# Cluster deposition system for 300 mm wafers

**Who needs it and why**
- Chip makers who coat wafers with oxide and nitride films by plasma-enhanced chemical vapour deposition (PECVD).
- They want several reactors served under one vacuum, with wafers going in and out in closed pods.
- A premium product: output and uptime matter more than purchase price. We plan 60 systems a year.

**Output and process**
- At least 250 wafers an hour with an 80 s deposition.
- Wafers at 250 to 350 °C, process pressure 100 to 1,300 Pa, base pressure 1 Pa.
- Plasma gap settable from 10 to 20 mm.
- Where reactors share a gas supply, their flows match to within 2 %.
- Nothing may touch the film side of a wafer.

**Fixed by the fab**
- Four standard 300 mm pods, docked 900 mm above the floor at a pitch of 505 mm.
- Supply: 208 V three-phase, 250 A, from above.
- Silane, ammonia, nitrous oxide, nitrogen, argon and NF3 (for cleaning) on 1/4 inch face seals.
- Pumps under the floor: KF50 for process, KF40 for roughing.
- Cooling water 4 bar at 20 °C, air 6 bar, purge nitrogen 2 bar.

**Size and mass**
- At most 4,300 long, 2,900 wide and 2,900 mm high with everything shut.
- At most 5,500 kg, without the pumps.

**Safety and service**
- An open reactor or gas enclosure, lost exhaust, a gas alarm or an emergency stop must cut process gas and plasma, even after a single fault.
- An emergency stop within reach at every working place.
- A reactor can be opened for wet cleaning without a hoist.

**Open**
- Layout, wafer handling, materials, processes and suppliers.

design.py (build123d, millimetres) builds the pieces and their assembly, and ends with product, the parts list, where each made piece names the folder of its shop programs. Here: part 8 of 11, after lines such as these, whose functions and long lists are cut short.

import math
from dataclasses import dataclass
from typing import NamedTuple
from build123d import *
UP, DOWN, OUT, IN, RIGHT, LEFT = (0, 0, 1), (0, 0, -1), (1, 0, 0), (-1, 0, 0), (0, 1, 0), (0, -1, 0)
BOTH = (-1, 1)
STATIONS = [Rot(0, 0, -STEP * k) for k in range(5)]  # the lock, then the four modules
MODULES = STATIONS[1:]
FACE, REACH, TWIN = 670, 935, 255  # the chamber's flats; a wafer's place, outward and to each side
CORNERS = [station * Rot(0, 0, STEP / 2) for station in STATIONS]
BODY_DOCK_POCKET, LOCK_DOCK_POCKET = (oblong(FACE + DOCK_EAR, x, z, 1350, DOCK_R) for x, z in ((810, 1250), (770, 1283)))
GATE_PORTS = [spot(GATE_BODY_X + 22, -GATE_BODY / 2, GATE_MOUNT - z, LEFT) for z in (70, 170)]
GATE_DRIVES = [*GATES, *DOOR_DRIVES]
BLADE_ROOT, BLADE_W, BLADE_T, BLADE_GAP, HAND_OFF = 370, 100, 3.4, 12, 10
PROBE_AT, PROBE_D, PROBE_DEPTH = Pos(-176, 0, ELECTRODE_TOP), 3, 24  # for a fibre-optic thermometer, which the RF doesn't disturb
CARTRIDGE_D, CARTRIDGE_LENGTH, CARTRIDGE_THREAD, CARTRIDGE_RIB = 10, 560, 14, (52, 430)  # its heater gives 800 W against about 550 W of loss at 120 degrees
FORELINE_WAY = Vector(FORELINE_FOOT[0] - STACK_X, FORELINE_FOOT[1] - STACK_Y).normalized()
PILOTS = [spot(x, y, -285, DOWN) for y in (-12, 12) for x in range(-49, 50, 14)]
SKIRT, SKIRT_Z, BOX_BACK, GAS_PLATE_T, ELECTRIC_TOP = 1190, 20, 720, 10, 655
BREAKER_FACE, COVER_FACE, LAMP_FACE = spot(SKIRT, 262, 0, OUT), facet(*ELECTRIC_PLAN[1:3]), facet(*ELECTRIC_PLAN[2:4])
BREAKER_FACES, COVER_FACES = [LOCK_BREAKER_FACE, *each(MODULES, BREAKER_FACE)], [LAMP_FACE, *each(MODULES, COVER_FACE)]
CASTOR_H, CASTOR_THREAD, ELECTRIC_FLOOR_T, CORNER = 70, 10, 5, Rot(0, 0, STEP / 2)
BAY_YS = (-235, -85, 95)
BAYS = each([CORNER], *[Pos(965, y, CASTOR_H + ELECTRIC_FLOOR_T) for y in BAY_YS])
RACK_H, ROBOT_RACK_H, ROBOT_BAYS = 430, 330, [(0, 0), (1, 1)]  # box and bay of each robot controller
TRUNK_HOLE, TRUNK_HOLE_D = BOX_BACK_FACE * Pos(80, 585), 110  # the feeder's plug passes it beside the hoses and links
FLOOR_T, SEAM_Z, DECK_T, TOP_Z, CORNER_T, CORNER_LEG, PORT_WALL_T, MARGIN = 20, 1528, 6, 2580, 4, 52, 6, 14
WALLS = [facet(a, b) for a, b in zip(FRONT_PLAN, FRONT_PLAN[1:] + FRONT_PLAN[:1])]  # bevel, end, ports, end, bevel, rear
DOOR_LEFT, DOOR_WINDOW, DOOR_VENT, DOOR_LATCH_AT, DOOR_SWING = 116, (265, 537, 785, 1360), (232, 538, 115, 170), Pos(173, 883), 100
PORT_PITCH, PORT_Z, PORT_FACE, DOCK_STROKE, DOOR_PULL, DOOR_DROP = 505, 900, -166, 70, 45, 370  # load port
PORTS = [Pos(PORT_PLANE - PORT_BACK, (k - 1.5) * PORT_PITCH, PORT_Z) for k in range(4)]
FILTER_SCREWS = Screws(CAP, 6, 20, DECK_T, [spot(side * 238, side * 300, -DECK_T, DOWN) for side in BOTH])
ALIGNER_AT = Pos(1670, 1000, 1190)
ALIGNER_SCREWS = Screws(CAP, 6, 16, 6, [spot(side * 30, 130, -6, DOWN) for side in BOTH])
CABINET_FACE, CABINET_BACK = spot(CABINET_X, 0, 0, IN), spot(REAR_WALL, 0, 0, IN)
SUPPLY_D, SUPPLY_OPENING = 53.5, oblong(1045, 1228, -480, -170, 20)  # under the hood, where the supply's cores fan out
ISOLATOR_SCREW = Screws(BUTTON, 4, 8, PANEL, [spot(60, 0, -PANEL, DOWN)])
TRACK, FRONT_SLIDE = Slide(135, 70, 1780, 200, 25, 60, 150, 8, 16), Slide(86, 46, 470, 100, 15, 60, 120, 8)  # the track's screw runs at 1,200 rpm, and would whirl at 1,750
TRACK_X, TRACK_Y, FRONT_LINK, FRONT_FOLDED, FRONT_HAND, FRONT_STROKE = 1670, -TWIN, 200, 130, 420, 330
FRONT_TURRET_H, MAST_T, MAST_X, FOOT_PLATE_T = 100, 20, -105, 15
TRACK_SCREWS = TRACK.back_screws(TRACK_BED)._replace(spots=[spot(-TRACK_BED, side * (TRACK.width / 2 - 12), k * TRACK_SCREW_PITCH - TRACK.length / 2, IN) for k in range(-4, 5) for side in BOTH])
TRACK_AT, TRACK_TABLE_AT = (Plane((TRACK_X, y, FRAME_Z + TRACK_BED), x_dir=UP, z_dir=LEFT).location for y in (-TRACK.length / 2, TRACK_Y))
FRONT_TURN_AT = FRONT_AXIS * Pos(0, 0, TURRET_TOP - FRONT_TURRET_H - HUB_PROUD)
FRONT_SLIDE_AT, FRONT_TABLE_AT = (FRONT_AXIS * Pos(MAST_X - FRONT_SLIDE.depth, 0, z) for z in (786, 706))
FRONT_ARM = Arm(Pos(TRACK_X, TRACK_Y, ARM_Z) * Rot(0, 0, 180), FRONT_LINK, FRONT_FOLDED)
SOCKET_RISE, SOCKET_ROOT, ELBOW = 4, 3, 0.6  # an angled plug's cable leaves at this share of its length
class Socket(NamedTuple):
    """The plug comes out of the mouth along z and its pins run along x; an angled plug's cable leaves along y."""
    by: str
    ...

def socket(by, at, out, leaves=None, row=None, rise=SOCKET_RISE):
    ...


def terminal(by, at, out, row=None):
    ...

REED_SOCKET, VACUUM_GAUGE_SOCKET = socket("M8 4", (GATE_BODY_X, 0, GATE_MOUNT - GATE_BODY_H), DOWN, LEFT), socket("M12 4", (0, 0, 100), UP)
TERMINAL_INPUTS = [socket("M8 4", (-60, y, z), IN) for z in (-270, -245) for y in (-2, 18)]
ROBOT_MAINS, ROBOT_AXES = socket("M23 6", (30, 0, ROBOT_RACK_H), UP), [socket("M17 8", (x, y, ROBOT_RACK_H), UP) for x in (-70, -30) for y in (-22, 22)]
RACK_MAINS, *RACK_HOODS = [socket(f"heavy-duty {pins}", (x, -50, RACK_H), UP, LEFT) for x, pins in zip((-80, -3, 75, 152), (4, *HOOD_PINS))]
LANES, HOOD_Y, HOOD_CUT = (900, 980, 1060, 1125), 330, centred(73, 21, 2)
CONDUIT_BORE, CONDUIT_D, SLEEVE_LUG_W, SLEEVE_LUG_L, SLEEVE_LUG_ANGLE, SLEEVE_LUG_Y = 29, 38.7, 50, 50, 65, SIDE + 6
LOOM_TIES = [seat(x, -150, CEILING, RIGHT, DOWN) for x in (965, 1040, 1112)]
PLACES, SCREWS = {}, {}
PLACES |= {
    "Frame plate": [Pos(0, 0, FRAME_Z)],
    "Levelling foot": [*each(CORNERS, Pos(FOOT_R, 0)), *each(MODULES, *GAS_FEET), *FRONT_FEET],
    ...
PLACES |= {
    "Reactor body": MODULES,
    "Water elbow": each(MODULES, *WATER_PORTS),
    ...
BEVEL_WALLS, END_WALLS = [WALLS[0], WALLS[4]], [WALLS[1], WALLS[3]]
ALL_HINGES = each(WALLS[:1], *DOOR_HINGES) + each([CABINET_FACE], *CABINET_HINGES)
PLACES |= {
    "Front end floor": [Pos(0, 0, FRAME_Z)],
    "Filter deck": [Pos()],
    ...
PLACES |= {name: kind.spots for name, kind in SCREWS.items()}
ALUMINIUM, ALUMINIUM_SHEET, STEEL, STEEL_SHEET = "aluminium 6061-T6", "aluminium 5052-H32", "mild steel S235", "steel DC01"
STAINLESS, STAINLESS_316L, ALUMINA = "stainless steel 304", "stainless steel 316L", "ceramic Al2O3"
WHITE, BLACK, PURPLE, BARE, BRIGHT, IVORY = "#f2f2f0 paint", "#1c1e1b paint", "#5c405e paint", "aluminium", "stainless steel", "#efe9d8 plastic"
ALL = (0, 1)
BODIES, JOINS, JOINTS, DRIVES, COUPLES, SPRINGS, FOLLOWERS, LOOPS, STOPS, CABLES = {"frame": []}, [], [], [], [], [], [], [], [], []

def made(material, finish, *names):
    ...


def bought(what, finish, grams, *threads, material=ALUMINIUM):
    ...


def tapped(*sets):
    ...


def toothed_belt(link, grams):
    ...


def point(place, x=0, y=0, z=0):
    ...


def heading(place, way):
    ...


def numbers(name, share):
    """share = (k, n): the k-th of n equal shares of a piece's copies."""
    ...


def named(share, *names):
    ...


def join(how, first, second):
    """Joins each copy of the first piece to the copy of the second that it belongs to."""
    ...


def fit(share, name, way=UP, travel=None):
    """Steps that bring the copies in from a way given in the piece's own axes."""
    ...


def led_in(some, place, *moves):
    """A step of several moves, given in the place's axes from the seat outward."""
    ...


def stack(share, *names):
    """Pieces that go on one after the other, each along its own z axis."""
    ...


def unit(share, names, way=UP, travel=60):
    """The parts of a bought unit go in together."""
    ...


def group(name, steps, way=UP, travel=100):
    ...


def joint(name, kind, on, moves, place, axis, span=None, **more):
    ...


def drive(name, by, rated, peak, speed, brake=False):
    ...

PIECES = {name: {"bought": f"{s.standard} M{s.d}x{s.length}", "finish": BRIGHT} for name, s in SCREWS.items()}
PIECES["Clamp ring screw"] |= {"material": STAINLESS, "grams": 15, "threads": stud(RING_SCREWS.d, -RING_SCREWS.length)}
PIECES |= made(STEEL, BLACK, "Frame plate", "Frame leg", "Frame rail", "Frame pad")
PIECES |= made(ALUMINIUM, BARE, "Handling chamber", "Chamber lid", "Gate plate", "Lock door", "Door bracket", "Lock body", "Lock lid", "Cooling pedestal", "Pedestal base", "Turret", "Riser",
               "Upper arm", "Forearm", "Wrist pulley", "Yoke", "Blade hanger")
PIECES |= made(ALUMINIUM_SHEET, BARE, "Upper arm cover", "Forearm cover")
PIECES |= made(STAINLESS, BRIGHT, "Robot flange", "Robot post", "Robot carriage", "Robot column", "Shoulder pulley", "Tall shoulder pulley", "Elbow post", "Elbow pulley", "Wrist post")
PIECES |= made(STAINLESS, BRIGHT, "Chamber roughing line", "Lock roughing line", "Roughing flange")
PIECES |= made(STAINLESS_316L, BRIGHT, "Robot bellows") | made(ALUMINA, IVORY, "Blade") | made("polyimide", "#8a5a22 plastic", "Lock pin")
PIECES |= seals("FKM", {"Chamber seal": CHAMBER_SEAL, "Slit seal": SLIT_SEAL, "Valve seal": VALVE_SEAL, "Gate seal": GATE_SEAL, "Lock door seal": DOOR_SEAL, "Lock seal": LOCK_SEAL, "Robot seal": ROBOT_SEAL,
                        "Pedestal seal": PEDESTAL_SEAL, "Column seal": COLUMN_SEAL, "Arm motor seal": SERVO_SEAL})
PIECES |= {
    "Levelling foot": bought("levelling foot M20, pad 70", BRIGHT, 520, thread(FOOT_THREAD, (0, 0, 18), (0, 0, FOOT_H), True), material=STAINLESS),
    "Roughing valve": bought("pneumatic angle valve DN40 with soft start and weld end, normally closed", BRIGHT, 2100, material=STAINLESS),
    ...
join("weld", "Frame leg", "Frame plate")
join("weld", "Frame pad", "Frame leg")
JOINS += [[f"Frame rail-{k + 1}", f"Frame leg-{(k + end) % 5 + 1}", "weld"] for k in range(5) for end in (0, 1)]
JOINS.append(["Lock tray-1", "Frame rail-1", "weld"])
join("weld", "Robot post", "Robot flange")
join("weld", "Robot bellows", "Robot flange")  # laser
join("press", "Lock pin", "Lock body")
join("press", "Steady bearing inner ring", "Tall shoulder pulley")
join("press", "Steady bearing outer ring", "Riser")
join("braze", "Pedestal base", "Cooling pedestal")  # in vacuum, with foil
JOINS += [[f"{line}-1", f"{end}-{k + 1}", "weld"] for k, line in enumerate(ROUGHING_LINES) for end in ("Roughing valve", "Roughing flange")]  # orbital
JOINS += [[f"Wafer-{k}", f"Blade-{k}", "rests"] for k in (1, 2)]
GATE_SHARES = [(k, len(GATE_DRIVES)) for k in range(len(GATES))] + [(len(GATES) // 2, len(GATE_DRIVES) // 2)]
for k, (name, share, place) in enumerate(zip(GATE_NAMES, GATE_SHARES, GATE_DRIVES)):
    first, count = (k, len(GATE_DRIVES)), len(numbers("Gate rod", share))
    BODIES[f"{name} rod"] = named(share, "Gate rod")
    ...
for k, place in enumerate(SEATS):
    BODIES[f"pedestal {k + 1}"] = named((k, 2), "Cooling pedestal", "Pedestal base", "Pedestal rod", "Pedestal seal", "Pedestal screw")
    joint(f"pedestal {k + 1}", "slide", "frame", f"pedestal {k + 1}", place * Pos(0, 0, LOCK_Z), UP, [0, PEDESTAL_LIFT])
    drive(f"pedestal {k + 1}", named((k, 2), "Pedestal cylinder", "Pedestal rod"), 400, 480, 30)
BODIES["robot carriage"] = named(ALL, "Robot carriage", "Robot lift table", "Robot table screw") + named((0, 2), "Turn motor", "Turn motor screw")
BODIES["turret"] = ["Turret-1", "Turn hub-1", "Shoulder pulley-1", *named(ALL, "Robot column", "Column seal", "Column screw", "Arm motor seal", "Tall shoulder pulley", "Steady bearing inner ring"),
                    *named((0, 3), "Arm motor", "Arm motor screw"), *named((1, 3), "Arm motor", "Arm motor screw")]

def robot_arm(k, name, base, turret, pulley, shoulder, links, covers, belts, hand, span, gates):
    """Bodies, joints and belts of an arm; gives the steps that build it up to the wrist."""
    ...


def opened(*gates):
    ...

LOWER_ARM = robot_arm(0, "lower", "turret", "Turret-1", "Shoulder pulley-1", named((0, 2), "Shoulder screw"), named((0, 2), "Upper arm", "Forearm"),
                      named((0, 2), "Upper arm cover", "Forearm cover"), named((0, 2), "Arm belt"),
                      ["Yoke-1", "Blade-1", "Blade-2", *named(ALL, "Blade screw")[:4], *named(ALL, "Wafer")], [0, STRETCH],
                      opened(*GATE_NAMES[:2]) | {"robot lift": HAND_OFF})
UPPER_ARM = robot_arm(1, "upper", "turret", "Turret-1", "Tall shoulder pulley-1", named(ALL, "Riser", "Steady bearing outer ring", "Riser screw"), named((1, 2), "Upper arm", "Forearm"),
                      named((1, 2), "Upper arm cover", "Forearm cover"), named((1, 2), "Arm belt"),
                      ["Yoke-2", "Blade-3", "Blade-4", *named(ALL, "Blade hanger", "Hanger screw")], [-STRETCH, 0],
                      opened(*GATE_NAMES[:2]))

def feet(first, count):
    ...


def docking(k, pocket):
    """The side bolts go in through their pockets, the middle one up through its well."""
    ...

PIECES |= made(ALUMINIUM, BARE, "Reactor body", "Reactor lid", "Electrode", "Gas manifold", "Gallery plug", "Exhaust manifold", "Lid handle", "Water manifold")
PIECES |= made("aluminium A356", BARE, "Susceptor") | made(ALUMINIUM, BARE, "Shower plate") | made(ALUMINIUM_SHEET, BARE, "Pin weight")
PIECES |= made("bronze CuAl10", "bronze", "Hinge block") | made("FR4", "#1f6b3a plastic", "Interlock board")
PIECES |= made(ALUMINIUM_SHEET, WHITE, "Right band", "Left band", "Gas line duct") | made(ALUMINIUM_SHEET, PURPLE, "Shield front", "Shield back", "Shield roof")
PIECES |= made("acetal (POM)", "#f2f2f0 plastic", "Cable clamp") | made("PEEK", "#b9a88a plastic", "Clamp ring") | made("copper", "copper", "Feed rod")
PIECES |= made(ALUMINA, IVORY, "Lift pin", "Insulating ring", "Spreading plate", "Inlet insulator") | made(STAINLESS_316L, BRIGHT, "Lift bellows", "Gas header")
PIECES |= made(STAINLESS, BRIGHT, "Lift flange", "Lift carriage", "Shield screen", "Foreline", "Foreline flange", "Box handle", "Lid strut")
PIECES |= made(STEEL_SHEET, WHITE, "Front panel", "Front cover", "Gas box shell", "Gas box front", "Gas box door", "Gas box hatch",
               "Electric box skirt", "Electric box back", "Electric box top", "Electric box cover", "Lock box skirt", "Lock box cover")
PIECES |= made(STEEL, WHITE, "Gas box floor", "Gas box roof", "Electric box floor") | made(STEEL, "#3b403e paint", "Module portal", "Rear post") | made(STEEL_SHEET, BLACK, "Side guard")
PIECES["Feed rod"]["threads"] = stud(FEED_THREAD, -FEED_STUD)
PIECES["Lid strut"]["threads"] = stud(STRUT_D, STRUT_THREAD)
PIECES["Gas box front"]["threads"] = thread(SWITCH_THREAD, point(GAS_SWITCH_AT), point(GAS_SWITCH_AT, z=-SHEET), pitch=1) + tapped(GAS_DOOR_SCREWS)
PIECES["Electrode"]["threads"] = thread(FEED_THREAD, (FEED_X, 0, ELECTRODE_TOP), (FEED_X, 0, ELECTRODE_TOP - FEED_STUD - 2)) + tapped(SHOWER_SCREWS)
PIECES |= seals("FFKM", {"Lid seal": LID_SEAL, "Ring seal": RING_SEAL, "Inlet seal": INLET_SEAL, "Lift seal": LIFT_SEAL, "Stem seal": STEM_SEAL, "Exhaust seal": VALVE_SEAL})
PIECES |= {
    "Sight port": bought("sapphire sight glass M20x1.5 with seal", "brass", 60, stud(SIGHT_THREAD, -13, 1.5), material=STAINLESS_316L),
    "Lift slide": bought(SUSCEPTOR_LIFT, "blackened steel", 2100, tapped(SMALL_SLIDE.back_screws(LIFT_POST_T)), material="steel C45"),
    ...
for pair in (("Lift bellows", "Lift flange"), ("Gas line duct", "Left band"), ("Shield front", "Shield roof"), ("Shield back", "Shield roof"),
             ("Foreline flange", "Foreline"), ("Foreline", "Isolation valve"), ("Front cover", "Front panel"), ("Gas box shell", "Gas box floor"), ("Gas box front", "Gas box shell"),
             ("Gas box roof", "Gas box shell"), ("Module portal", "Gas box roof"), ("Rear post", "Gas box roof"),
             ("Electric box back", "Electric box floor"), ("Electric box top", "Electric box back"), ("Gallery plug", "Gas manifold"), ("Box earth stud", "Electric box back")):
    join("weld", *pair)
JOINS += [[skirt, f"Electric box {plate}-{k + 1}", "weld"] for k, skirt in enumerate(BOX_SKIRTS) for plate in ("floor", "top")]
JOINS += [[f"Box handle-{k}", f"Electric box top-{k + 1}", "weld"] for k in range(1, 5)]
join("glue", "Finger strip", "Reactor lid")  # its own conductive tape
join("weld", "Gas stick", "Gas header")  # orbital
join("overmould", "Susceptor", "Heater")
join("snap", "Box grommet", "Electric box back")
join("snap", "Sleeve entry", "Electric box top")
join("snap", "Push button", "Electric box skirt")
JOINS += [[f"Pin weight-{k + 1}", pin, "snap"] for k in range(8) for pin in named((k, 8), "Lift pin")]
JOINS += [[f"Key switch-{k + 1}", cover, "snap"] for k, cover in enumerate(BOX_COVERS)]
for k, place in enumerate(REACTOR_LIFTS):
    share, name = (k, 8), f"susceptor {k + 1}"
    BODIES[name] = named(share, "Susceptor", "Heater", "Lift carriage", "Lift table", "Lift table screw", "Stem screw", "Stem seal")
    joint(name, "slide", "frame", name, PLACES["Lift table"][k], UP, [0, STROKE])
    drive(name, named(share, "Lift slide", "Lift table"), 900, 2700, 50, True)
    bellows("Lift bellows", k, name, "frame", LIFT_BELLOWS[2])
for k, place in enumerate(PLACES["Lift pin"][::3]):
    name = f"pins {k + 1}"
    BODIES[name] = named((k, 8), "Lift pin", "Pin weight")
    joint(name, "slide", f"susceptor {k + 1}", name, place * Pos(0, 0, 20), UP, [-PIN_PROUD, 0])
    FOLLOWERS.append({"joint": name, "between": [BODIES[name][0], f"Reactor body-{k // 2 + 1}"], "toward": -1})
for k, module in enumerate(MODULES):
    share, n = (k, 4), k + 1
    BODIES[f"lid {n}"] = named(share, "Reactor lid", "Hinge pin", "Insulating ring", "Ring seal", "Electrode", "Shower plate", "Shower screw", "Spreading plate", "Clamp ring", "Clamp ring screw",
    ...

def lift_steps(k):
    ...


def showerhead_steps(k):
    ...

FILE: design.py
def module_steps(k):
    share, n, outward, low, high = (k, 4), k + 1, heading(MODULES[k], OUT), (2 * k, 8), (2 * k + 1, 8)
    gas_box = (fit(share, "Gas box floor") + fit(share, "Gas box shell", IN) + fit(share, "Gas box front", RIGHT, 700) + [{"put": named(share, "Gas door switch"), "path": [heading(MODULES[k], (-20, 0, 0)), [0, 0, 80]]}]
               + stack(share, "Gas box roof", "Module portal", "Rear post", "Extract switch") + feet(5 + 4 * k, 4)
               + group(f"gas panel {n}", fit(share, "Gas header") + fit(share, "Gas stick", LEFT), outward, 500) + fit(share, "Water manifold")
               + fit(share, "Gas stick screw", UP, 500) + stack(share, "Gas box door", "Gas door screw", "Gas box hatch", "Hatch screw") + fit(low, "Clevis"))
    exhaust = stack(share, "Exhaust manifold", "Exhaust plug", "Exhaust seal") + fit(share, "Exhaust heater", UP, CARTRIDGE_LENGTH + 20)
    body = (fit(share, "Reactor body") + lift_steps(2 * k) + lift_steps(2 * k + 1) + group(f"exhaust {n}", exhaust, DOWN) + stack(share, "Exhaust screw", "Process gauge", "Pressure switch")
            + fit((n, 5), "Valve terminal", DOWN) + fit((n, 5), "Terminal screw", UP, 500) + fit(share, "Side guard", DOWN) + fit(share, "Side guard screw", UP, 500)
            + stack(share, "Water elbow", "Sight port", "Lid seal", "RF spiral", "Hinge block", "Hinge screw"))
    shield = fit(share, "Shield front") + fit(share, "Shield back", IN) + fit(share, "Shield roof") + fit(share, "Shield screen", LEFT, 220) + fit(share, "Screen screw")
    lid = (stack(share, "Reactor lid", "Finger strip") + showerhead_steps(2 * k) + showerhead_steps(2 * k + 1) + fit(share, "Lid switch")
           + group(f"gas manifold {n}", stack(share, "Gas manifold", "Gallery plug")) + stack(share, "Manifold screw", "Plasma source", "Source screw")
           + group(f"shield {n}", shield, UP, 400) + stack(share, "Shield screw", "Gas valve", "Gas valve screw")
           + fit(share, "Matcher") + fit(share, "Matcher clamp", UP, 300))
    jack = unit(share, ["Lid jack", "Lid jack rod"]) + fit(high, "Clevis", DOWN) + fit(high, "Clevis pin")
    foreline = fit(share, "Foreline") + fit(share, "Foreline flange") + fit(share, "Isolation valve", tuple(-FORELINE_WAY))
    whole = (gas_box + group(f"twin reactor {n}", body + group(f"lid {n}", lid, UP, 200) + fit(share, "Hinge pin", UP, 80)
                             + group(f"jack {n}", jack, DOWN, 700), UP, 500)
             + fit(share, "Portal screw") + fit(low, "Clevis pin"))
    return (fit((n, 5), "Slit seal") + group(f"module {n}", whole, outward, 600) + docking(n, BODY_DOCK_POCKET)
            + fit(share, "Right band", OUT, 500) + group(f"left band {n}", fit(share, "Left band") + fit(share, "Gas line duct", LEFT), outward, 500)
            + stack(share, "Band screw") + fit(share, "Cable clamp", UP, 20) + fit(share, "Cable clamp screw", UP, 110) + fit(share, "Lid handle", OUT) + fit(share, "Handle screw")
            + unit(share, ["Throttle valve", "Throttle disc"], OUT, 400) + group(f"foreline {n}", foreline, heading(MODULES[k], tuple(-FORELINE_WAY)), 900)
            + [{"put": [screw], "path": [[0, 0, -145], heading(MODULES[k], (0, aside, 0)), heading(MODULES[k], (600, 0, 0))]} for aside, screw in zip((-90, 25), named(share, "Stack screw"))])


def front_panel_steps(k):
    share = (k, 4)
    return (group(f"front panel {k + 1}", fit(share, "Front panel") + fit(share, "Front cover", OUT), heading(MODULES[k], OUT), 200) + fit(share, "Front panel screw")
            + unit((k, 7), ["Stop button box", "Stop button"]))


def electric_box_steps(k):
    """The box is welded and coated; then its units go in through the opening behind the cover."""
    share = (k, 5)
    generators, robot = named((k - 1, 4) if k > 1 else (k, 8), "RF generator"), [f"Robot controller-{k + 1}"]
    units = (robot + generators if k == 0 else generators + robot)[:2] + [f"@rack {k + 1}"]
    rack = {"group": f"rack {k + 1}", "steps": fit(share, "Module controller") + fit(share, "Interlock board", RIGHT, 220) + fit(share, "Board screw")}
    if k:
        ways = [[(0, BAY_YS[0] - 5 - y, 0)] for y in BAY_YS]
        strip = led_in(named(share, "Breaker strip"), STATIONS[k], (-100, 0, 0), (0, 250, 0), heading(COVER_FACE, (0, 0, 400)))
        skirt, handle, buttons = (fit((k - 1, 4), name) for name in ("Electric box skirt", "Box handle", "Push button"))
    else:
        ways = [[(0, BAY_YS[2] + 5 - y, 0), (100, 51, 0)] for y in BAY_YS]
        strip = led_in(named(share, "Breaker strip"), LAMP_FACE, (0, 0, -15), (-212, 0, 0), (0, 0, 400))
        skirt, handle, buttons = fit(ALL, "Lock box skirt"), [], []
    slid = [step for copy, way in zip(units, ways) for step in led_in([copy], CORNERS[k], (0, 0, 20), *way, (700, 0, 0))]
    box = (stack(share, "Electric box floor", "Electric box back", "Box earth stud") + skirt + fit(share, "Electric box top") + handle + fit(share, "Castor", DOWN) + [*strip, rack, *(slid[::-1] if k else slid)]
           + stack(share, "Bay screw", "Breaker screw", "Box grommet") + buttons + fit(share, "Sleeve entry"))
    return group(f"electric box {k + 1}", box, heading(CORNERS[k], OUT), 800) + led_in(named(share, "Box docking screw"), CORNERS[k], (60, 0, 0), (0, 0, 110), (800, 0, 0))


def box_cover_steps(k):
    cover = (fit((k - 1, 4), "Electric box cover") if k else fit(ALL, "Lock box cover")) + fit((k, 5), "Key switch")
    return group(f"box cover {k + 1}", cover, heading(COVER_FACES[k], UP)) + fit((k, 5), "Box cover screw")


# ---- front end
LOAD_PORT = "300 mm load port 24 V with dock, door and lift air cylinders, latch keys and wafer mapper"
DOOR_HINGE = "weld-on friction hinge 80 with stop at 100 degrees"
ALIGNER = "wafer pre-aligner 24 V 30 W with stepper motor and notch sensor"
TRACK_DRIVE = "ball screw slide actuator 135 wide, stroke 1540, screw 25, lead 40, with 2:1 gear, 400 W 200 V servo motor and encoder"
FRONT_LIFT = "ball screw slide actuator 86 wide, stroke 330, lead 10, with 400 W 200 V servo motor, brake and encoder"
POST_NAMES = ["Near rear post", "Near bevel post", "Near port post", "Far port post", "Far bevel post", "Far rear post"]
PIECES |= made(STEEL, WHITE, "Front end floor", "Filter deck", "Front end roof", "Port wall", "Aligner shelf", "Cabinet back", "Door frame", "Stop plate", *POST_NAMES)
PIECES |= made(STEEL_SHEET, WHITE, "Upper bevel panel", "Upper end panel", "Lower end panel", "Far end panel", "Upper port panel", "Lower rear panel", "Upper rear panel", "Door jamb", "Service door",
               "Lower bevel panel", "Guard frame", "Cabinet shell", "Cabinet side", "Cabinet door", "Cable hood", "Gland plate", "Cable trough")
PIECES |= made("PC", "#3d4b42 plastic", "Door window", "End window") | made("PC", "clear", "Upper bevel window", "Upper end window", "Guard pane")
PIECES |= made(STAINLESS, BRIGHT, "Bevel intake", "End intake", "Pull plate", "Column foot", "Lift column") | made(ALUMINIUM_SHEET, "#8a8a8c paint", "Name plate")
PIECES |= made(ALUMINIUM, BARE, "Mast", "Mast head", "Front turret", "Front upper arm", "Front forearm", "Front hand") | made(ALUMINIUM_SHEET, BARE, "Front upper arm cover", "Front forearm cover")
PIECES |= made(STEEL, BLACK, "Lock tray") | made(STEEL_SHEET, WHITE, "Feeder riser") | made("PA12", "#17181c plastic", "Sleeve entry")
PIECES |= {
    "Fixed hinge leaf": bought(DOOR_HINGE, WHITE, 60, material=STEEL),
    "Moving hinge leaf": bought(DOOR_HINGE, WHITE, 40, material=STEEL),
    "Door latch": bought("snap-in door handle with magnetic catch and interlock 24 V", "#6b6d6a plastic", 80, material="PA6-GF30"),
    "Panel pull": bought("snap-in recessed pull 96 x 140", "#17181c plastic", 70, material="ABS"),
    "Wall edge guard": bought("edge guard grommet 220 x 64", "black rubber", 28, material="rubber EPDM"),
    "Supply gland": bought("snap-in cable gland with strain relief, hole 75, cable 54", "#dcdcda plastic", 60, material="PA6"),
    "Earth stud": bought("weld-on earth stud M8 with nut and tie saddle", BRIGHT, 20, material=STAINLESS),
    "Box earth stud": bought("weld-on earth stud M8 with nut", BRIGHT, 14, material=STAINLESS),
    "Operator panel": bought("panel PC with 15 inch touch screen and RS-485, 24 V 45 W, spring clips", "#2c2f33 plastic", 3200, material="PC-ABS V0"),
    "Fan filter": bought("fan filter unit 1040 x 500, U15, 208 V 180 W", BARE, 26000, tapped(FILTER_SCREWS)),
    "Load port": bought(LOAD_PORT, "#dcdcda paint", 42000),
    "Dock plate": bought(LOAD_PORT, BARE, 4500),
    "Door carriage": bought(LOAD_PORT, BARE, 900),
    "Port door": bought(LOAD_PORT, BARE, 5000),
    "Pod": bought("wafer pod FOUP 300, 25 slots", "#4a78b0 plastic", 3200, material="PC") | {"prop": True},
    "Pod door": bought("door of wafer pod FOUP 300", "#c9ccd2 plastic", 1100, material="PC") | {"prop": True},
    "Aligner": bought(ALIGNER, BLACK, 1900, tapped(ALIGNER_SCREWS)),
    "Aligner chuck": bought(ALIGNER, "#b9a88a plastic", 20, material="PEEK"),
    "Isolator handle": bought("door-coupled isolator handle, lockable", "#fafafa plastic", 220, tapped(ISOLATOR_SCREW), material="PA6-GF30 V0"),
    "Main breaker": bought("moulded-case breaker and isolator, 3 poles, 208 V 250 A, with extension shaft", "#2c2f2b plastic", 2300, material="PA6-GF30 V0"),
    "Main contactor": bought("contactor, 3 poles, 250 A, coil 24 V, with safety relay", "#b9bcc0 plastic", 5500, material="PA6-GF30 V0"),
    "Track chain": bought("closed clean-room energy chain of corrugated tube 24 x 24, wall 1.5, R100, 1175 long, with end brackets", "#e4e5e0 plastic", 160, material="PA12") | {"flexible": True},
    "Control supply": bought("control power supply 208 V to 24 V 5 A, with primary fuses", "#b9bcc0 paint", 1100),
    "Distribution block": bought("fused distribution block, 6 ways of 63 A, with earth bar", "#b9bcc0 plastic", 1500, material="PA6-GF30 V0"),
    "Track": bought(TRACK_DRIVE, BARE, 22000, tapped(TRACK_SCREWS)),
    "Track table": bought(TRACK_DRIVE, BARE, 3500, tapped(TRACK.table_screws(FOOT_PLATE_T))),
    "Front lift slide": bought(FRONT_LIFT, "blackened steel", 8000, tapped(FRONT_SLIDE.back_screws(MAST_T)), material="steel C45"),
    "Front lift table": bought(FRONT_LIFT, BRIGHT, 1100, tapped(FRONT_SLIDE.table_screws(MAST_T)), material="steel C45"),
    "Front belt": toothed_belt(FRONT_LINK, 26),
}
JOINS += [[f"{post}-1", f"{plate}-1", "weld"] for post in POST_NAMES for plate in ("Front end floor", "Filter deck", "Front end roof")]
JOINS += [[a, f"{POST_NAMES[k]}-1", "weld"] for a, k in (("Port wall-1", 2), ("Port wall-1", 3), ("Aligner shelf-1", 3), ("Aligner shelf-1", 4), ("Door jamb-1", 0))]
WELDED_PANELS = {"Upper bevel panel": (0, 4), "Upper end panel": (1, 3), "Far end panel": (3,), "Lower bevel panel": (4,), "Lower rear panel": (5,), "Upper rear panel": (5,)}  # their walls
JOINS += [[copy, f"{POST_NAMES[(k + end) % 6]}-1", "weld"] for name, walls in WELDED_PANELS.items() for copy, k in zip(named(ALL, name), walls) for end in (0, 1)]
for pair in (("Bevel intake", "Upper bevel panel"), ("End intake", "Upper end panel"), ("Pull plate", "Lower end panel"), ("Cabinet side", "Cabinet shell"), ("Cabinet back", "Cabinet shell"),
             ("Cable hood", "Cabinet shell"), ("Gland plate", "Cable hood"), ("Lift column", "Column foot"), ("Mast head", "Mast"), ("Door frame", "Service door"),
             ("Cable trough", "Front end floor"), ("Feeder riser", "Cabinet shell")):
    join("weld", *pair)
for pair in (("Door window", "Service door"), ("Upper bevel window", "Upper bevel panel"), ("Upper end window", "Upper end panel"), ("Guard pane", "Guard frame")):
    join("glue", *pair)  # acrylic foam tape
JOINS += [["End window-1", "Lower end panel-1", "glue"], ["End window-2", "Far end panel-1", "glue"]]
join("snap", "Panel pull", "Lower end panel")
join("snap", "Operator panel", "Upper port panel")
for pair in (("Wall edge guard", "Lower rear panel"), ("Supply gland", "Gland plate"), ("Track chain", "Cable trough")):
    join("snap", *pair)
JOINS += [["Earth stud-1", "Cabinet back-1", "weld"], ["Earth stud-2", "Cabinet door-1", "weld"], ["Stop plate-1", "Door jamb-1", "weld"], ["Stop plate-2", "Cabinet side-1", "weld"]]
JOINS += [["Name plate-1", "Upper bevel panel-1", "glue"], ["Pod-1", "Dock plate-1", "rests"], ["Door latch-1", "Service door-1", "snap"], ["Door latch-2", "Cabinet door-1", "snap"]]

DOORS = [("service door", ["Service door-1", "Door frame-1", "Door window-1"], "Near bevel post-1"),
         ("cabinet door", ["Cabinet door-1", "Isolator handle-1", "Isolator screw-1", "Earth stud-2"], "Cabinet shell-1")]
for k, (name, parts, post) in enumerate(DOORS):
    fixed, moving = named((k, 2), "Fixed hinge leaf"), named((k, 2), "Moving hinge leaf")
    BODIES[name] = parts + moving + named((k, 2), "Door latch")
    JOINS += [[leaf, post, "weld"] for leaf in fixed] + [[leaf, parts[0], "weld"] for leaf in moving]
    joint(name, "hinge", "frame", name, ALL_HINGES[2 * k], UP, [0, DOOR_SWING], holds_by=[fixed[0], moving[0]])
    STOPS.append({"joint": name, "at": DOOR_SWING, "between": [parts[0], fixed[0]]})

for k, place in enumerate(PORTS):
    share, n = (k, 4), k + 1
    BODIES[f"dock {n}"], BODIES[f"door carriage {n}"], BODIES[f"port door {n}"] = named(share, "Dock plate"), named(share, "Door carriage"), named(share, "Port door")
    joint(f"dock {n}", "slide", "frame", f"dock {n}", place * Pos(0, 0, -30), OUT, [0, DOCK_STROKE])
    joint(f"port lift {n}", "slide", "frame", f"door carriage {n}", place * Pos(PORT_FACE, 0, -132), UP, [-DOOR_DROP, 0], after={f"port door {n}": -DOOR_PULL})
    joint(f"port door {n}", "slide", f"door carriage {n}", f"port door {n}", place * Pos(PORT_FACE, 0, -132), OUT, [-DOOR_PULL, 0])
    drive(f"dock {n}", named(share, "Load port", "Dock plate"), 150, 190, 70)
    drive(f"port lift {n}", named(share, "Load port", "Door carriage"), 240, 290, 200, True)
    drive(f"port door {n}", named(share, "Door carriage", "Port door"), 150, 190, 60)
BODIES["dock 1"].append("Pod-1")
BODIES["port door 1"].append("Pod door-1")

BODIES["track carriage"] = named(ALL, "Track table", "Column foot", "Column foot screw", "Lift column", "Front lift slide", "Front slide screw")
BODIES["mast"] = named(ALL, "Front lift table", "Mast", "Mast screw", "Mast head") + named((1, 2), "Turn motor", "Turn motor screw")
BODIES["front turret"] = ["Turn hub-2", "Shoulder pulley-2", *named(ALL, "Front turret", "Front turret screw"), *named((2, 3), "Arm motor", "Arm motor screw")]
TRACK_RANGE = [side * 1.5 * PORT_PITCH - TRACK_Y for side in BOTH]
joint("track", "slide", "frame", "track carriage", Pos(TRACK_TABLE_AT.position), RIGHT, TRACK_RANGE)
joint("front lift", "slide", "track carriage", "mast", FRONT_TABLE_AT, UP, [HAND_OFF - FRONT_STROKE, HAND_OFF])
joint("front turn", "hinge", "mast", "front turret", FRONT_TURN_AT, UP, [-180, 180])
drive("track", ["Track-1", "Track table-1"], 360, 1080, 800)
drive("front lift", ["Front lift slide-1", "Front lift table-1"], 720, 2150, 400, True)
drive("front turn", ["Turn motor-2", "Turn hub-2"], 24, 64, 240)
FRONT_STRETCH = FRONT_ARM.swing(TRACK_X - REACH - FRONT_HAND)
FRONT_ARM_STEPS = robot_arm(2, "front", "front turret", "Front turret-1", "Shoulder pulley-2", named((1, 2), "Shoulder screw"), named(ALL, "Front upper arm", "Front forearm"),
                            named(ALL, "Front upper arm cover", "Front forearm cover"), named(ALL, "Front belt"), ["Front hand-1", "Blade-5", *named((2, 3), "Blade screw")], [FRONT_STRETCH, 0],
                            opened("lock door"))
BODIES["aligner"] = ["Aligner chuck-1"]
joint("aligner", "hinge", "frame", "aligner", ALIGNER_AT * Pos(0, 0, 30), UP)
drive("aligner", ["Aligner-1", "Aligner chuck-1"], 0.2, 0.4, 360)

HINGE_LEAVES = ["Fixed hinge leaf", "Moving hinge leaf"]
FRONT_ROBOT_STEPS = (stack(ALL, "Column foot", "Lift column") + unit(ALL, ["Front lift slide", "Front lift table"], OUT) + fit(ALL, "Front slide screw")
                     + group("mast", stack(ALL, "Mast", "Mast head") + unit((1, 2), ["Turn motor", "Turn hub"], DOWN) + fit((1, 2), "Turn motor screw"), LEFT) + fit(ALL, "Mast screw")
                     + fit(ALL, "Front turret") + fit(ALL, "Front turret screw", UP, 130) + unit((2, 3), ["Arm motor", "Arm hub"]) + fit((2, 3), "Arm motor screw")
                     + FRONT_ARM_STEPS + fit(ALL, "Front hand") + fit((2, 3), "Wrist screw"))
CABINET_STEPS = (fit(ALL, "Cabinet shell") + group("cabinet back", fit(ALL, "Cabinet back") + fit((0, 2), "Earth stud"), OUT) + fit((0, 2), "Cabinet side") + fit((1, 2), "Stop plate", DOWN, 1200) + fit((1, 2), "Cabinet side", DOWN)
                 + fit(ALL, "Feeder riser", DOWN) + stack(ALL, "Cable hood", "Gland plate", "Supply gland"))


def panel_steps(k):
    """The upper panels at one end of the front end, with their intakes."""
    share, end, bevel = (k, 2), heading(END_WALLS[k], UP), heading(BEVEL_WALLS[k], UP)
    behind = lambda *names: [step for name in names for step in fit(share, name, DOWN)]
    return group(f"upper end panel {k + 1}", behind("Upper end panel", "End intake"), end) + group(f"upper bevel panel {k + 1}", behind("Upper bevel panel", "Bevel intake"), bevel)


def glazing(name, k, *moves):
    """A pane is laid on its welded panel from within."""
    return [{"put": named((k, 2), name), "path": [heading(PLACES[name][k], (0, 0, -100)), *moves]}]


FRONT_END_STEPS = (stack(ALL, "Front end floor", "Cable trough", "Track chain") + [step for name in POST_NAMES for step in fit(ALL, name)] + fit(ALL, "Aligner shelf", UP, 1500) + fit(ALL, "Filter deck", UP, 1100)
                   + stack(ALL, "Front end roof", "Port wall", "Door jamb", "Far end panel", "Lower bevel panel", "Lower rear panel", "Upper rear panel") + fit((0, 2), "Stop plate", DOWN) + panel_steps(0) + panel_steps(1)
                   + [step for name in ("Upper end window", "Upper bevel window") for k in range(2) for step in glazing(name, k, [900, 0, 0])]
                   + led_in(["End window-2"], END_WALLS[1], (0, 0, -3), (0, -620, 0), (0, 0, -2400))
                   + fit(ALL, "Wall edge guard") + feet(21, 4)
                   + led_in(named(ALL, "Fan filter"), Pos(), (0, 0, 10), (600, 0, 0)) + led_in(named(ALL, "Filter screw"), Pos(), (0, 0, -400), (700, 0, 0))
                   + led_in(named(ALL, "Aligner", "Aligner chuck"), Pos(), (0, 0, 10), (0, -2400, 0)) + led_in(named(ALL, "Aligner screw"), Pos(), (0, 0, -30), (0, -2400, 0))
                   + led_in(named(ALL, "Track", "Track table"), TRACK_AT, (FLOOR_T, 0, 0), (0, 0, 2400)) + fit(ALL, "Track screw")
                   + [{"group": "front robot", "steps": FRONT_ROBOT_STEPS}, {"put": ["@front robot"], "path": [[0, 0, 10], [20, 0, 0], [0, -1000, 0], [65, 0, 0], [0, -300, 0]]}] + fit(ALL, "Column foot screw")
                   + [{"put": named((4, 5), "Blade"), "path": [[0, 0, 20], [-700, 0, 0]]}] + fit((2, 3), "Blade screw")
                   + group("cabinet", CABINET_STEPS, IN)
                   + [{"put": [f"Cabinet bolt-{k + 1}"], "path": [[-40, 0, 0], [0, -250 - p.position.Y, 2250 - p.position.Z], [-620, 0, 0]]} for k, p in enumerate(PLACES["Cabinet bolt"])]
                   + [step for copy in ("Control supply-1", "Switchgear screw-4") for step in led_in([copy], CABINET_BACK, (0, 0, 40), (350, 0, 0), (0, 0, 600))]
                   + [step for k, name in enumerate(("Distribution block", "Main breaker", "Main contactor")) for step in fit(ALL, name, UP, 620) + fit((k, 4), "Switchgear screw", UP, 620)]
                   + group("cabinet door", fit(ALL, "Cabinet door") + fit((1, 2), "Earth stud") + unit((1, 2), HINGE_LEAVES, LEFT) + fit((1, 2), "Door latch") + stack(ALL, "Isolator handle", "Isolator screw"), IN))
PANEL_STEPS = (group("service door", fit(ALL, "Service door") + fit(ALL, "Door frame", DOWN) + unit((0, 2), HINGE_LEAVES, LEFT), heading(WALLS[0], UP))
               + [{"put": ["Door window-1"], "path": [heading(WALLS[0], (0, 0, -100)), [200, 0, 0], [0, -800, 0]]}] + fit((0, 2), "Door latch")
               + group("lower end panel", stack(ALL, "Lower end panel", "Pull plate", "Panel pull") + fit((0, 2), "End window", DOWN), heading(END_WALLS[0], UP))
               + stack(ALL, "Upper port panel", "Operator panel", "Name plate", "Lower wall screw", "Upper wall screw"))
LOCK_DOOR_STEPS = [{"put": named((k, len(GATE_DRIVES)), *names), "path": [[0, 0, -drop], [70, 0, 0], [0, -1900, 0]]}
                   for k in numbers("Gate rod", GATE_SHARES[-1]) for names, drop in ((["Gate cylinder", "Gate rod", "Gate ram"], 310), (["Gate cylinder screw"], 220))]
LOCK_DOOR_STEPS += ([{"group": "lock door", "steps": stack(ALL, "Lock door", "Lock door seal")}] + led_in(["@lock door"], Pos(), (0, 0, 160), (100, 0, 0), (0, -1900, 0))
                    + led_in(named(GATE_SHARES[-1], "Gate screw"), Pos(), (52, 0, 0), (0, 0, 100), (0, -1900, 0)))
PORT_STEPS = unit(ALL, ["Load port", "Dock plate", "Door carriage", "Port door"], OUT, 100) + fit(ALL, "Port screw") + [step for k in (4, 5, 6) for step in unit((k, 7), ["Stop button box", "Stop button"])]
GUARD_STEPS = ([step for k in range(2) for step in group(f"guard {k + 1}", fit((k, 2), "Guard frame") + fit((k, 2), "Guard pane", RIGHT), OUT)] + fit(ALL, "Guard screw")
               + [{"group": "pod", "steps": fit(ALL, "Pod") + fit(ALL, "Pod door", IN)}, {"put": ["@pod"], "path": [[0, 0, 20], [500, 0, 0]], "aside": {"Port door-1": [-DOOR_PULL, 0, 0]}}])

# ---- wiring: the kinds of lead, and how a harness is put together
COLOURS = ["white", "brown", "green", "yellow", "grey", "pink", "blue", "red", "black", "violet"]  # DIN 47100
COLOURS += ["grey-pink", "red-blue", *[f"{a}-{b}" for b in COLOURS[2:9] for a in COLOURS[:2]], "grey-green", "yellow-grey", "pink-green", "yellow-pink"]
SENSOR_COLOURS, PHASES, EARTH_CORE = ("brown", "white", "blue", "black"), (("L1", "brown"), ("L2", "black"), ("L3", "grey")), ("PE", "green-yellow", 0)
INSERTS = {"heavy-duty 4": (100, 35), "heavy-duty 42": (10, 2.5), "heavy-duty 32": (40, 6), "heavy-duty 75": (10, 2.5)}  # the amps and mm2 of their contacts
BUNDLE, FULLNESS, SPARE_LENGTH, HARNESSES = 1.2, 1.2, 1.005, []


class Lead(NamedTuple):
    """A cable or hose, or else single wires that are each d across; a core is (net, colour, amps)."""
    kind: str
    d: float
    cores: list
    single: bool = False
    load: str = ""

    def to(self, load):
        return self._replace(load=load, cores=[(net if net == "PE" else f"{load}_{net}", *rest) for net, *rest in self.cores])

    def only(self, *picked):
        return self._replace(cores=[self.cores[k] for k in picked])

    def stripped(self, size, d):
        return self._replace(kind=size, d=d, single=True)


def mains(kind, d, phases, amps):
    return Lead(kind, d, [*[(*phase, amps) for phase in PHASES[:phases]], EARTH_CORE])


def control(kind, d, nets, amps=0.05):
    """Its supply and its motor's cores carry the amps."""
    colours = SENSOR_COLOURS if len(nets) <= len(SENSOR_COLOURS) else COLOURS
    return Lead(kind, d, [(net, colour, amps if net.startswith(("24V", "0V", "MOTOR")) else 0.05) for net, colour in zip(nets, colours)])


def servo(kind, d, amps, fine):
    """Motor, brake and the encoder's pair share one cable."""
    pairs = [(net, f"{colour} {fine} mm2", load) for net, colour, load in zip(("BRAKE+", "BRAKE-", "ENCODER+", "ENCODER-"), ("red", "violet", "white", "blue"), (0.4, 0.4, 0.15, 0.15))]
    return Lead(kind, d, [*[(net, colour, amps) for net, (_, colour) in zip("UVW", PHASES)], EARTH_CORE, *pairs])


def bond(size, d, colour=EARTH_CORE[1]):
    return Lead(size, d, [("PE", colour, 0)], True)


def air(d, colour="blue"):
    return Lead(f"PU hose {d}x{AIR_BORES[d]}", d, [("AIR", colour, 0)])


AIR_BORES, BUS, TWO_CONTACTS = {4: 2.5, 6: 4, 8: 5.5}, ("24V", "BUS_A", "0V", "BUS_B"), ("A1", "A2", "B1", "B2")
SUPPLY, FEEDER, RACK_CORD = mains("4x185 cable", SUPPLY_D, 3, 222), mains("4x35 XLPE cable", 27.5, 3, 63), mains("4x10 cable", 16.6, 3, 32)
GENERATOR_CORD, ROBOT_CORD, SOURCE_CORD = mains("3x4 cable", 10.1, 2, 15), mains("3x4 cable", 10.1, 2, 8), mains("4x2.5 robot cable", 9.6, 3, 10.5)
HEATER_CORD, EXHAUST_CORD, JACKET_CORD, FAN_CORD = mains("3x2.5 silicone robot cable", 8.5, 2, 14.4), *[mains(kind, 6.3, 2, amps) for kind, amps in (("3x1 silicone cable", 3.9), ("3x1 silicone cable", 0.7), ("3x1 cable", 2))]
THERMOCOUPLES = Lead("4x0.25 screened silicone robot cable, type K", 5.3, [(f"{use}{pole}", colour, 0) for use in ("CONTROL", "LIMIT") for pole, colour in (("+", "green"), ("-", "white"))])
SERVO, SMALL_SERVO = servo("4x0.75+4x0.25 screened servo robot cable", 6.9, 2.8, 0.25), servo("4x0.5+4x0.14 screened torsion robot cable", 6.2, 1.1, 0.14)

ARM_SERVO = servo(SMALL_SERVO.kind, SMALL_SERVO.d, 2, 0.14)  # the arms' motors run on 24 V
JACK_LEAD, COIL_LEAD = control("4x0.75 robot cable", 6.4, ("MOTOR_A", "TOP", "MOTOR_B", "BOTTOM"), 5), control("2x0.75 cable", 5.6, ("24V", "0V"), 1)
BUS_LEAD, GAUGE_LEAD = control("4x0.5 screened cable", 6.2, BUS, 1.2), control("4x0.34 screened cable", 5.7, ("24V", "SIGNAL", "0V", "RETURN"), 0.6)
CONTACT, CONTACTS, BUTTON_LEAD = control("2x0.34 cable", 4.6, TWO_CONTACTS[:2]), control("4x0.34 cable", 5.2, TWO_CONTACTS), control("4x0.25 cable", 4.8, ("24V", "LAMP", "0V", "PRESSED"))
REED_LEAD = control("4x0.25 cable", 4.8, ("24V", "OPEN", "0V", "SHUT"))
TERMINAL_LEAD = control("30x0.25 cable", 10.9, [*[f"VALVE{k + 1}" for k in range(len(PILOTS))], *[f"REED{k + 1}" for k in range(8)], "24V_FREE", "24V_PILOT", "24V_PROCESS", "24V_CLEAN", "24V", "0V"], 0.7)
MATCHER_LEAD = control("8x0.25 screened robot cable", 6.8, (*BUS, "24V_FAN", "0V_FAN", "COVER1", "COVER2"), 1)
SOURCE_LEAD = control("12x0.25 screened robot cable", 7.9, (*BUS, "ENABLE1", "ENABLE2", "READY", "LIT", "FLOW1", "FLOW2", "LID1", "LID2"), 0.2)
UNIT_LEAD = control("8x0.25 screened cable", 6.8, ("BUS_A", "BUS_B", "ENABLE1", "ENABLE2", "FLOW1", "FLOW2", "READY", "0V"))
LINK_LEAD = control("15x0.25 screened cable", 8.6, (*[net for net, *_ in UNIT_LEAD.cores], "TOOL_BUS_A", "TOOL_BUS_B", "TOOL_0V", *[f"STOP_{net}" for net in TWO_CONTACTS]))
CABINET_LEAD = control("8x0.5 cable", 7.6, (*[f"STOP_{net}" for net in TWO_CONTACTS], "RESET1", "RESET2", "ON1", "ON2"))
COAX, FIBRE = Lead("coax RG393", 10, [("RF", "brown", 6.3)]), Lead("fibre", PROBE_D, [("LIGHT", "yellow", 0)])
EARTH_16, EARTH_6, RF_STRAP = bond("16 mm2", 7.3), bond("6 mm2 flex", 4.8), bond("10 mm2 flex", 6.1, "bare")
BOARD_NETS = {"J1": ("VIN", "GND", "+24V", *[net for net in ("LID", "DOOR", "EXTRACT", "ALARM", "FLOW") for _ in BOTH], "STOP1", "FLOW", "STOP2"), "J2": [f"VALVE{k + 1}" for k in range(len(PILOTS))],
              "J4": ("PILOT", "PROCESS", "CLEAN", "PERMIT", "GND", "+24V", "BUTTON", "BUS_A", "BUS_B", "GND"), "J6": ("PILOT", *[net for net in ("VACUUM", "PUMP", "OPEN") for _ in BOTH], "READY")}
BOARD_WIRES = {"VIN": ("red", 1.5), "GND": ("white", 1.5), "PILOT": ("orange", 0.7), "BUS_A": ("green", 0.05), "BUS_B": ("yellow", 0.05)}  # the others are blue
TIED, SLEEVED, CONDUIT, BY_HAND = {"cover": "ties"}, {"cover": "sleeve"}, {"cover": f"conduit {CONDUIT_BORE}"}, {"dressed": True}


class Stop(NamedTuple):
    """An end or a hold, and the place from which a free length runs along x; at a seat the bundle lies on that place."""
    told: dict
    place: Location
    seat: bool = False


def place_of(copy):
    name, _, number = copy.rpartition("-")
    return PLACES[name][int(number) - 1]


def end(copy, one, place=None, **more):
    """What goes on a socket or terminal; it is given in the copy's own axes, or else in the place's."""
    mouth, (_, thick, long) = (place_of(copy) if place is None else place) * one.mouth, one.size()
    told = {"on": copy, "by": one.by, "at": point(mouth), "out": heading(mouth, UP), "row": heading(mouth, OUT), **dict(zip(("amps", "mm2"), INSERTS.get(one.by, ()))), **more}
    if one.angled:
        return Stop(told | {"exit": heading(mouth, RIGHT)}, mouth * Pos(0, thick / 2, ELBOW * long) * Rot(0, 0, 90))
    return Stop(told, mouth * Pos(0, 0, long) * Rot(0, -90, 0))


def own(by, copy, port, z=0, place=None, **more):
    """A fitting, or the unit's own lead, so far out of a port."""
    return end(copy, Socket(by, port * Pos(0, 0, z)), place, **more)


def ring(copy, d, way, face=Pos(), **more):
    """A ring terminal on a face of the copy; its wire leaves that way of the product's frame."""
    face = place_of(copy) * face
    return end(copy, terminal(f"ring M{d}", face.position, way, heading(face, UP)), Pos(), **more)


def open_end(place):
    """Where a cable comes in along z, from the fab's own wiring."""
    return Stop({"by": "open", "at": point(place), "out": heading(place, UP)}, place * Rot(0, -90, 0))


def ties(copy, place, **seats):
    return {name: Stop({"tie": copy}, place * one, True) for name, one in seats.items()}


def bases(copy, place, **seats):
    """Ties on stick-on bases, where a face may not be pierced or has no back to reach."""
    return {name: Stop({"by": "glue", "on": copy}, place * one, True) for name, one in seats.items()}


def numbered(name, seats):
    return {f"{name}{k + 1}": one for k, one in enumerate(seats)}


def free_length(points, leaves, arrives):
    return math.ceil(Edge.make_spline(points, [leaves * FULLNESS, arrives * FULLNESS], scale=False).length * SPARE_LENGTH)


def harness(name, after, place, stops, *lines):
    """Each line is a lead and its way, by the names of the stops. Between two names stand the points, in the place's axes, that the fitter leads it through,
    its cover, and its free length if it crosses a joint; lines that go on together share what the first of them gives."""
    spans, sizes, pins, wires, cables = {}, {}, {}, [], []
    for lead, *way in lines:
        marks = [k for k, step in enumerate(way) if isinstance(step, str)]
        spans |= {(way[a], way[b]): way[a + 1:b] for a, b in zip(marks, marks[1:]) if not {(way[a], way[b]), (way[b], way[a])} & set(spans)}
        for a, b in zip(marks, marks[1:]):
            sizes.setdefault(frozenset((way[a], way[b])), []).extend([lead.d] * (len(lead.cores) if lead.single else 1))
        cores, first, last = [], way[0], way[-1]
        for net, colour, amps in lead.cores:
            core = (lead.load, net, sum(net == other for other, *_ in cores))
            ways = [pins.setdefault(key, {}) for key in (first, last)]
            cores.append([net, *[str(taken.setdefault(core, len(taken) + 1)) for taken in ways], colour, amps])
        if lead.single:
            wires += [[net, f"{first}.{a}", f"{last}.{b}", colour if "mm2" in colour else f"{lead.kind} {colour}", amps] for net, a, b, colour, amps in cores]
        else:
            cables.append({"kind": lead.kind, "d": lead.d, "from": first, "to": last, "cores": cores})
    across = {key: max(math.hypot(*some) * (BUNDLE if some[1:] else 1) for span, some in sizes.items() if key in span) for pair in spans for key in pair}
    places = {key: stops[key].place * Pos(0, 0, d / 2 * stops[key].seat) for key, d in across.items()}
    runs = []
    for (a, b), between in spans.items():
        points = [point(place, *step) for step in between if isinstance(step, (tuple, list))]
        line = [places[a].position, *map(Vector, points), places[b].position]
        leaves, arrives = Vector(heading(places[a], OUT)), Vector(heading(places[b], IN))
        leaves *= -1 if not {"out", "board"} & set(stops[a].told) and leaves.dot(line[1] - line[0]) < 0 else 1
        arrives *= -1 if not {"out", "board"} & set(stops[b].told) and arrives.dot(line[-1] - line[-2]) < 0 else 1
        length = next((step for step in between if isinstance(step, int)), None) or free_length(line, leaves, arrives)
        runs.append({"via": [a, length, *points, b], **{key: value for step in between if isinstance(step, dict) for key, value in step.items()}})
    holds = {key: stops[key].told | {"at": point(at), "along": heading(at, OUT)} for key, at in places.items() if key not in pins}
    HARNESSES.append({"name": name, "after": after, "ends": {key: stops[key].told for key in pins}, "holds": holds, "runs": runs, "wires": wires, "cables": cables})


def bay_unit(k, bay):
    """The generator or robot controller in a bay of the k-th box."""
    name = "Robot controller" if (k, bay) in ROBOT_BAYS else "RF generator"
    return f"{name}-{[point(place) for place in PLACES[name]].index(point(STATIONS[k] * BAYS[bay])) + 1}"


def in_back(du, dv, out=0):
    """A point in the hole in a box's back, in its corner's frame."""
    return point(CORNER.inverse() * TRUNK_HOLE, du, dv, out)


def hooded(name, after, k, lane, stops, *lines):
    """A harness on the k-th station that ends in a hood on its box's top, and the loom that goes on under it: to the rack, or with the front robot's leads to their controller."""
    top, box, leads = f"Electric box top-{k + 1}", f"{name} loom", [line[0] for line in lines if line[-1] == "hood"]
    hood, base = (socket(RACK_HOODS[lane].by, (LANES[lane], HOOD_Y, ELECTRIC_TOP), out, leaves, rise=0) for out, leaves in ((UP, LEFT), (DOWN, RIGHT)))
    harness(name, after, STATIONS[k], stops | {"hood": end(top, hood, STATIONS[k], mates=f"{box}.base")}, *lines)
    inner = {"base": end(top, base, STATIONS[k], mates=f"{name}.hood"), "rack": end(f"Module controller-{k + 1}", RACK_HOODS[lane])} | ties(top, CORNERS[k], top=LOOM_TIES[lane])
    if (k, lane) == ROBOT_BAYS[0]:
        inner |= numbered("axis", [end(bay_unit(k, 0), one, keyed="coded inserts") for one in ROBOT_AXES])
        ways = [(lead, "base", "top", (x - 5, -100 - 15 * (n % 2), 570), f"axis{n + 1}") for n, (lead, (x, *_)) in enumerate(zip(leads, [point(CORNER.inverse() * BAYS[0] * one.mouth) for one in ROBOT_AXES]))]
    else:
        ways = [(lead, "base", TIED, "top", TIED, "rack") for lead in leads]
    harness(box, f"Sleeve entry-{k + 1}", CORNERS[k], inner, *ways)


def gate_stops(k):
    """The pilots and reed switches of a station's two gates."""
    valves, stops = f"Valve terminal-{k + 1}", {}
    for n, side in enumerate(("left", "right")):
        gate = f"Gate cylinder-{2 * k + n + 1}"
        stops |= {f"{side}_reeds": end(gate, REED_SOCKET), f"{side}_input": end(valves, TERMINAL_INPUTS[n], keyed="numbered sleeves")}
        stops |= {f"{side}_{use}": own("fitting", gate, port, 14) for use, port in zip(("open", "shut"), GATE_PORTS)}
    return stops | numbered("pilot", [own("fitting", valves, port, 10) for port in PILOTS])


DOCKED = "Box docking screw-5"  # all modules and boxes stand, and their panels and covers are still off
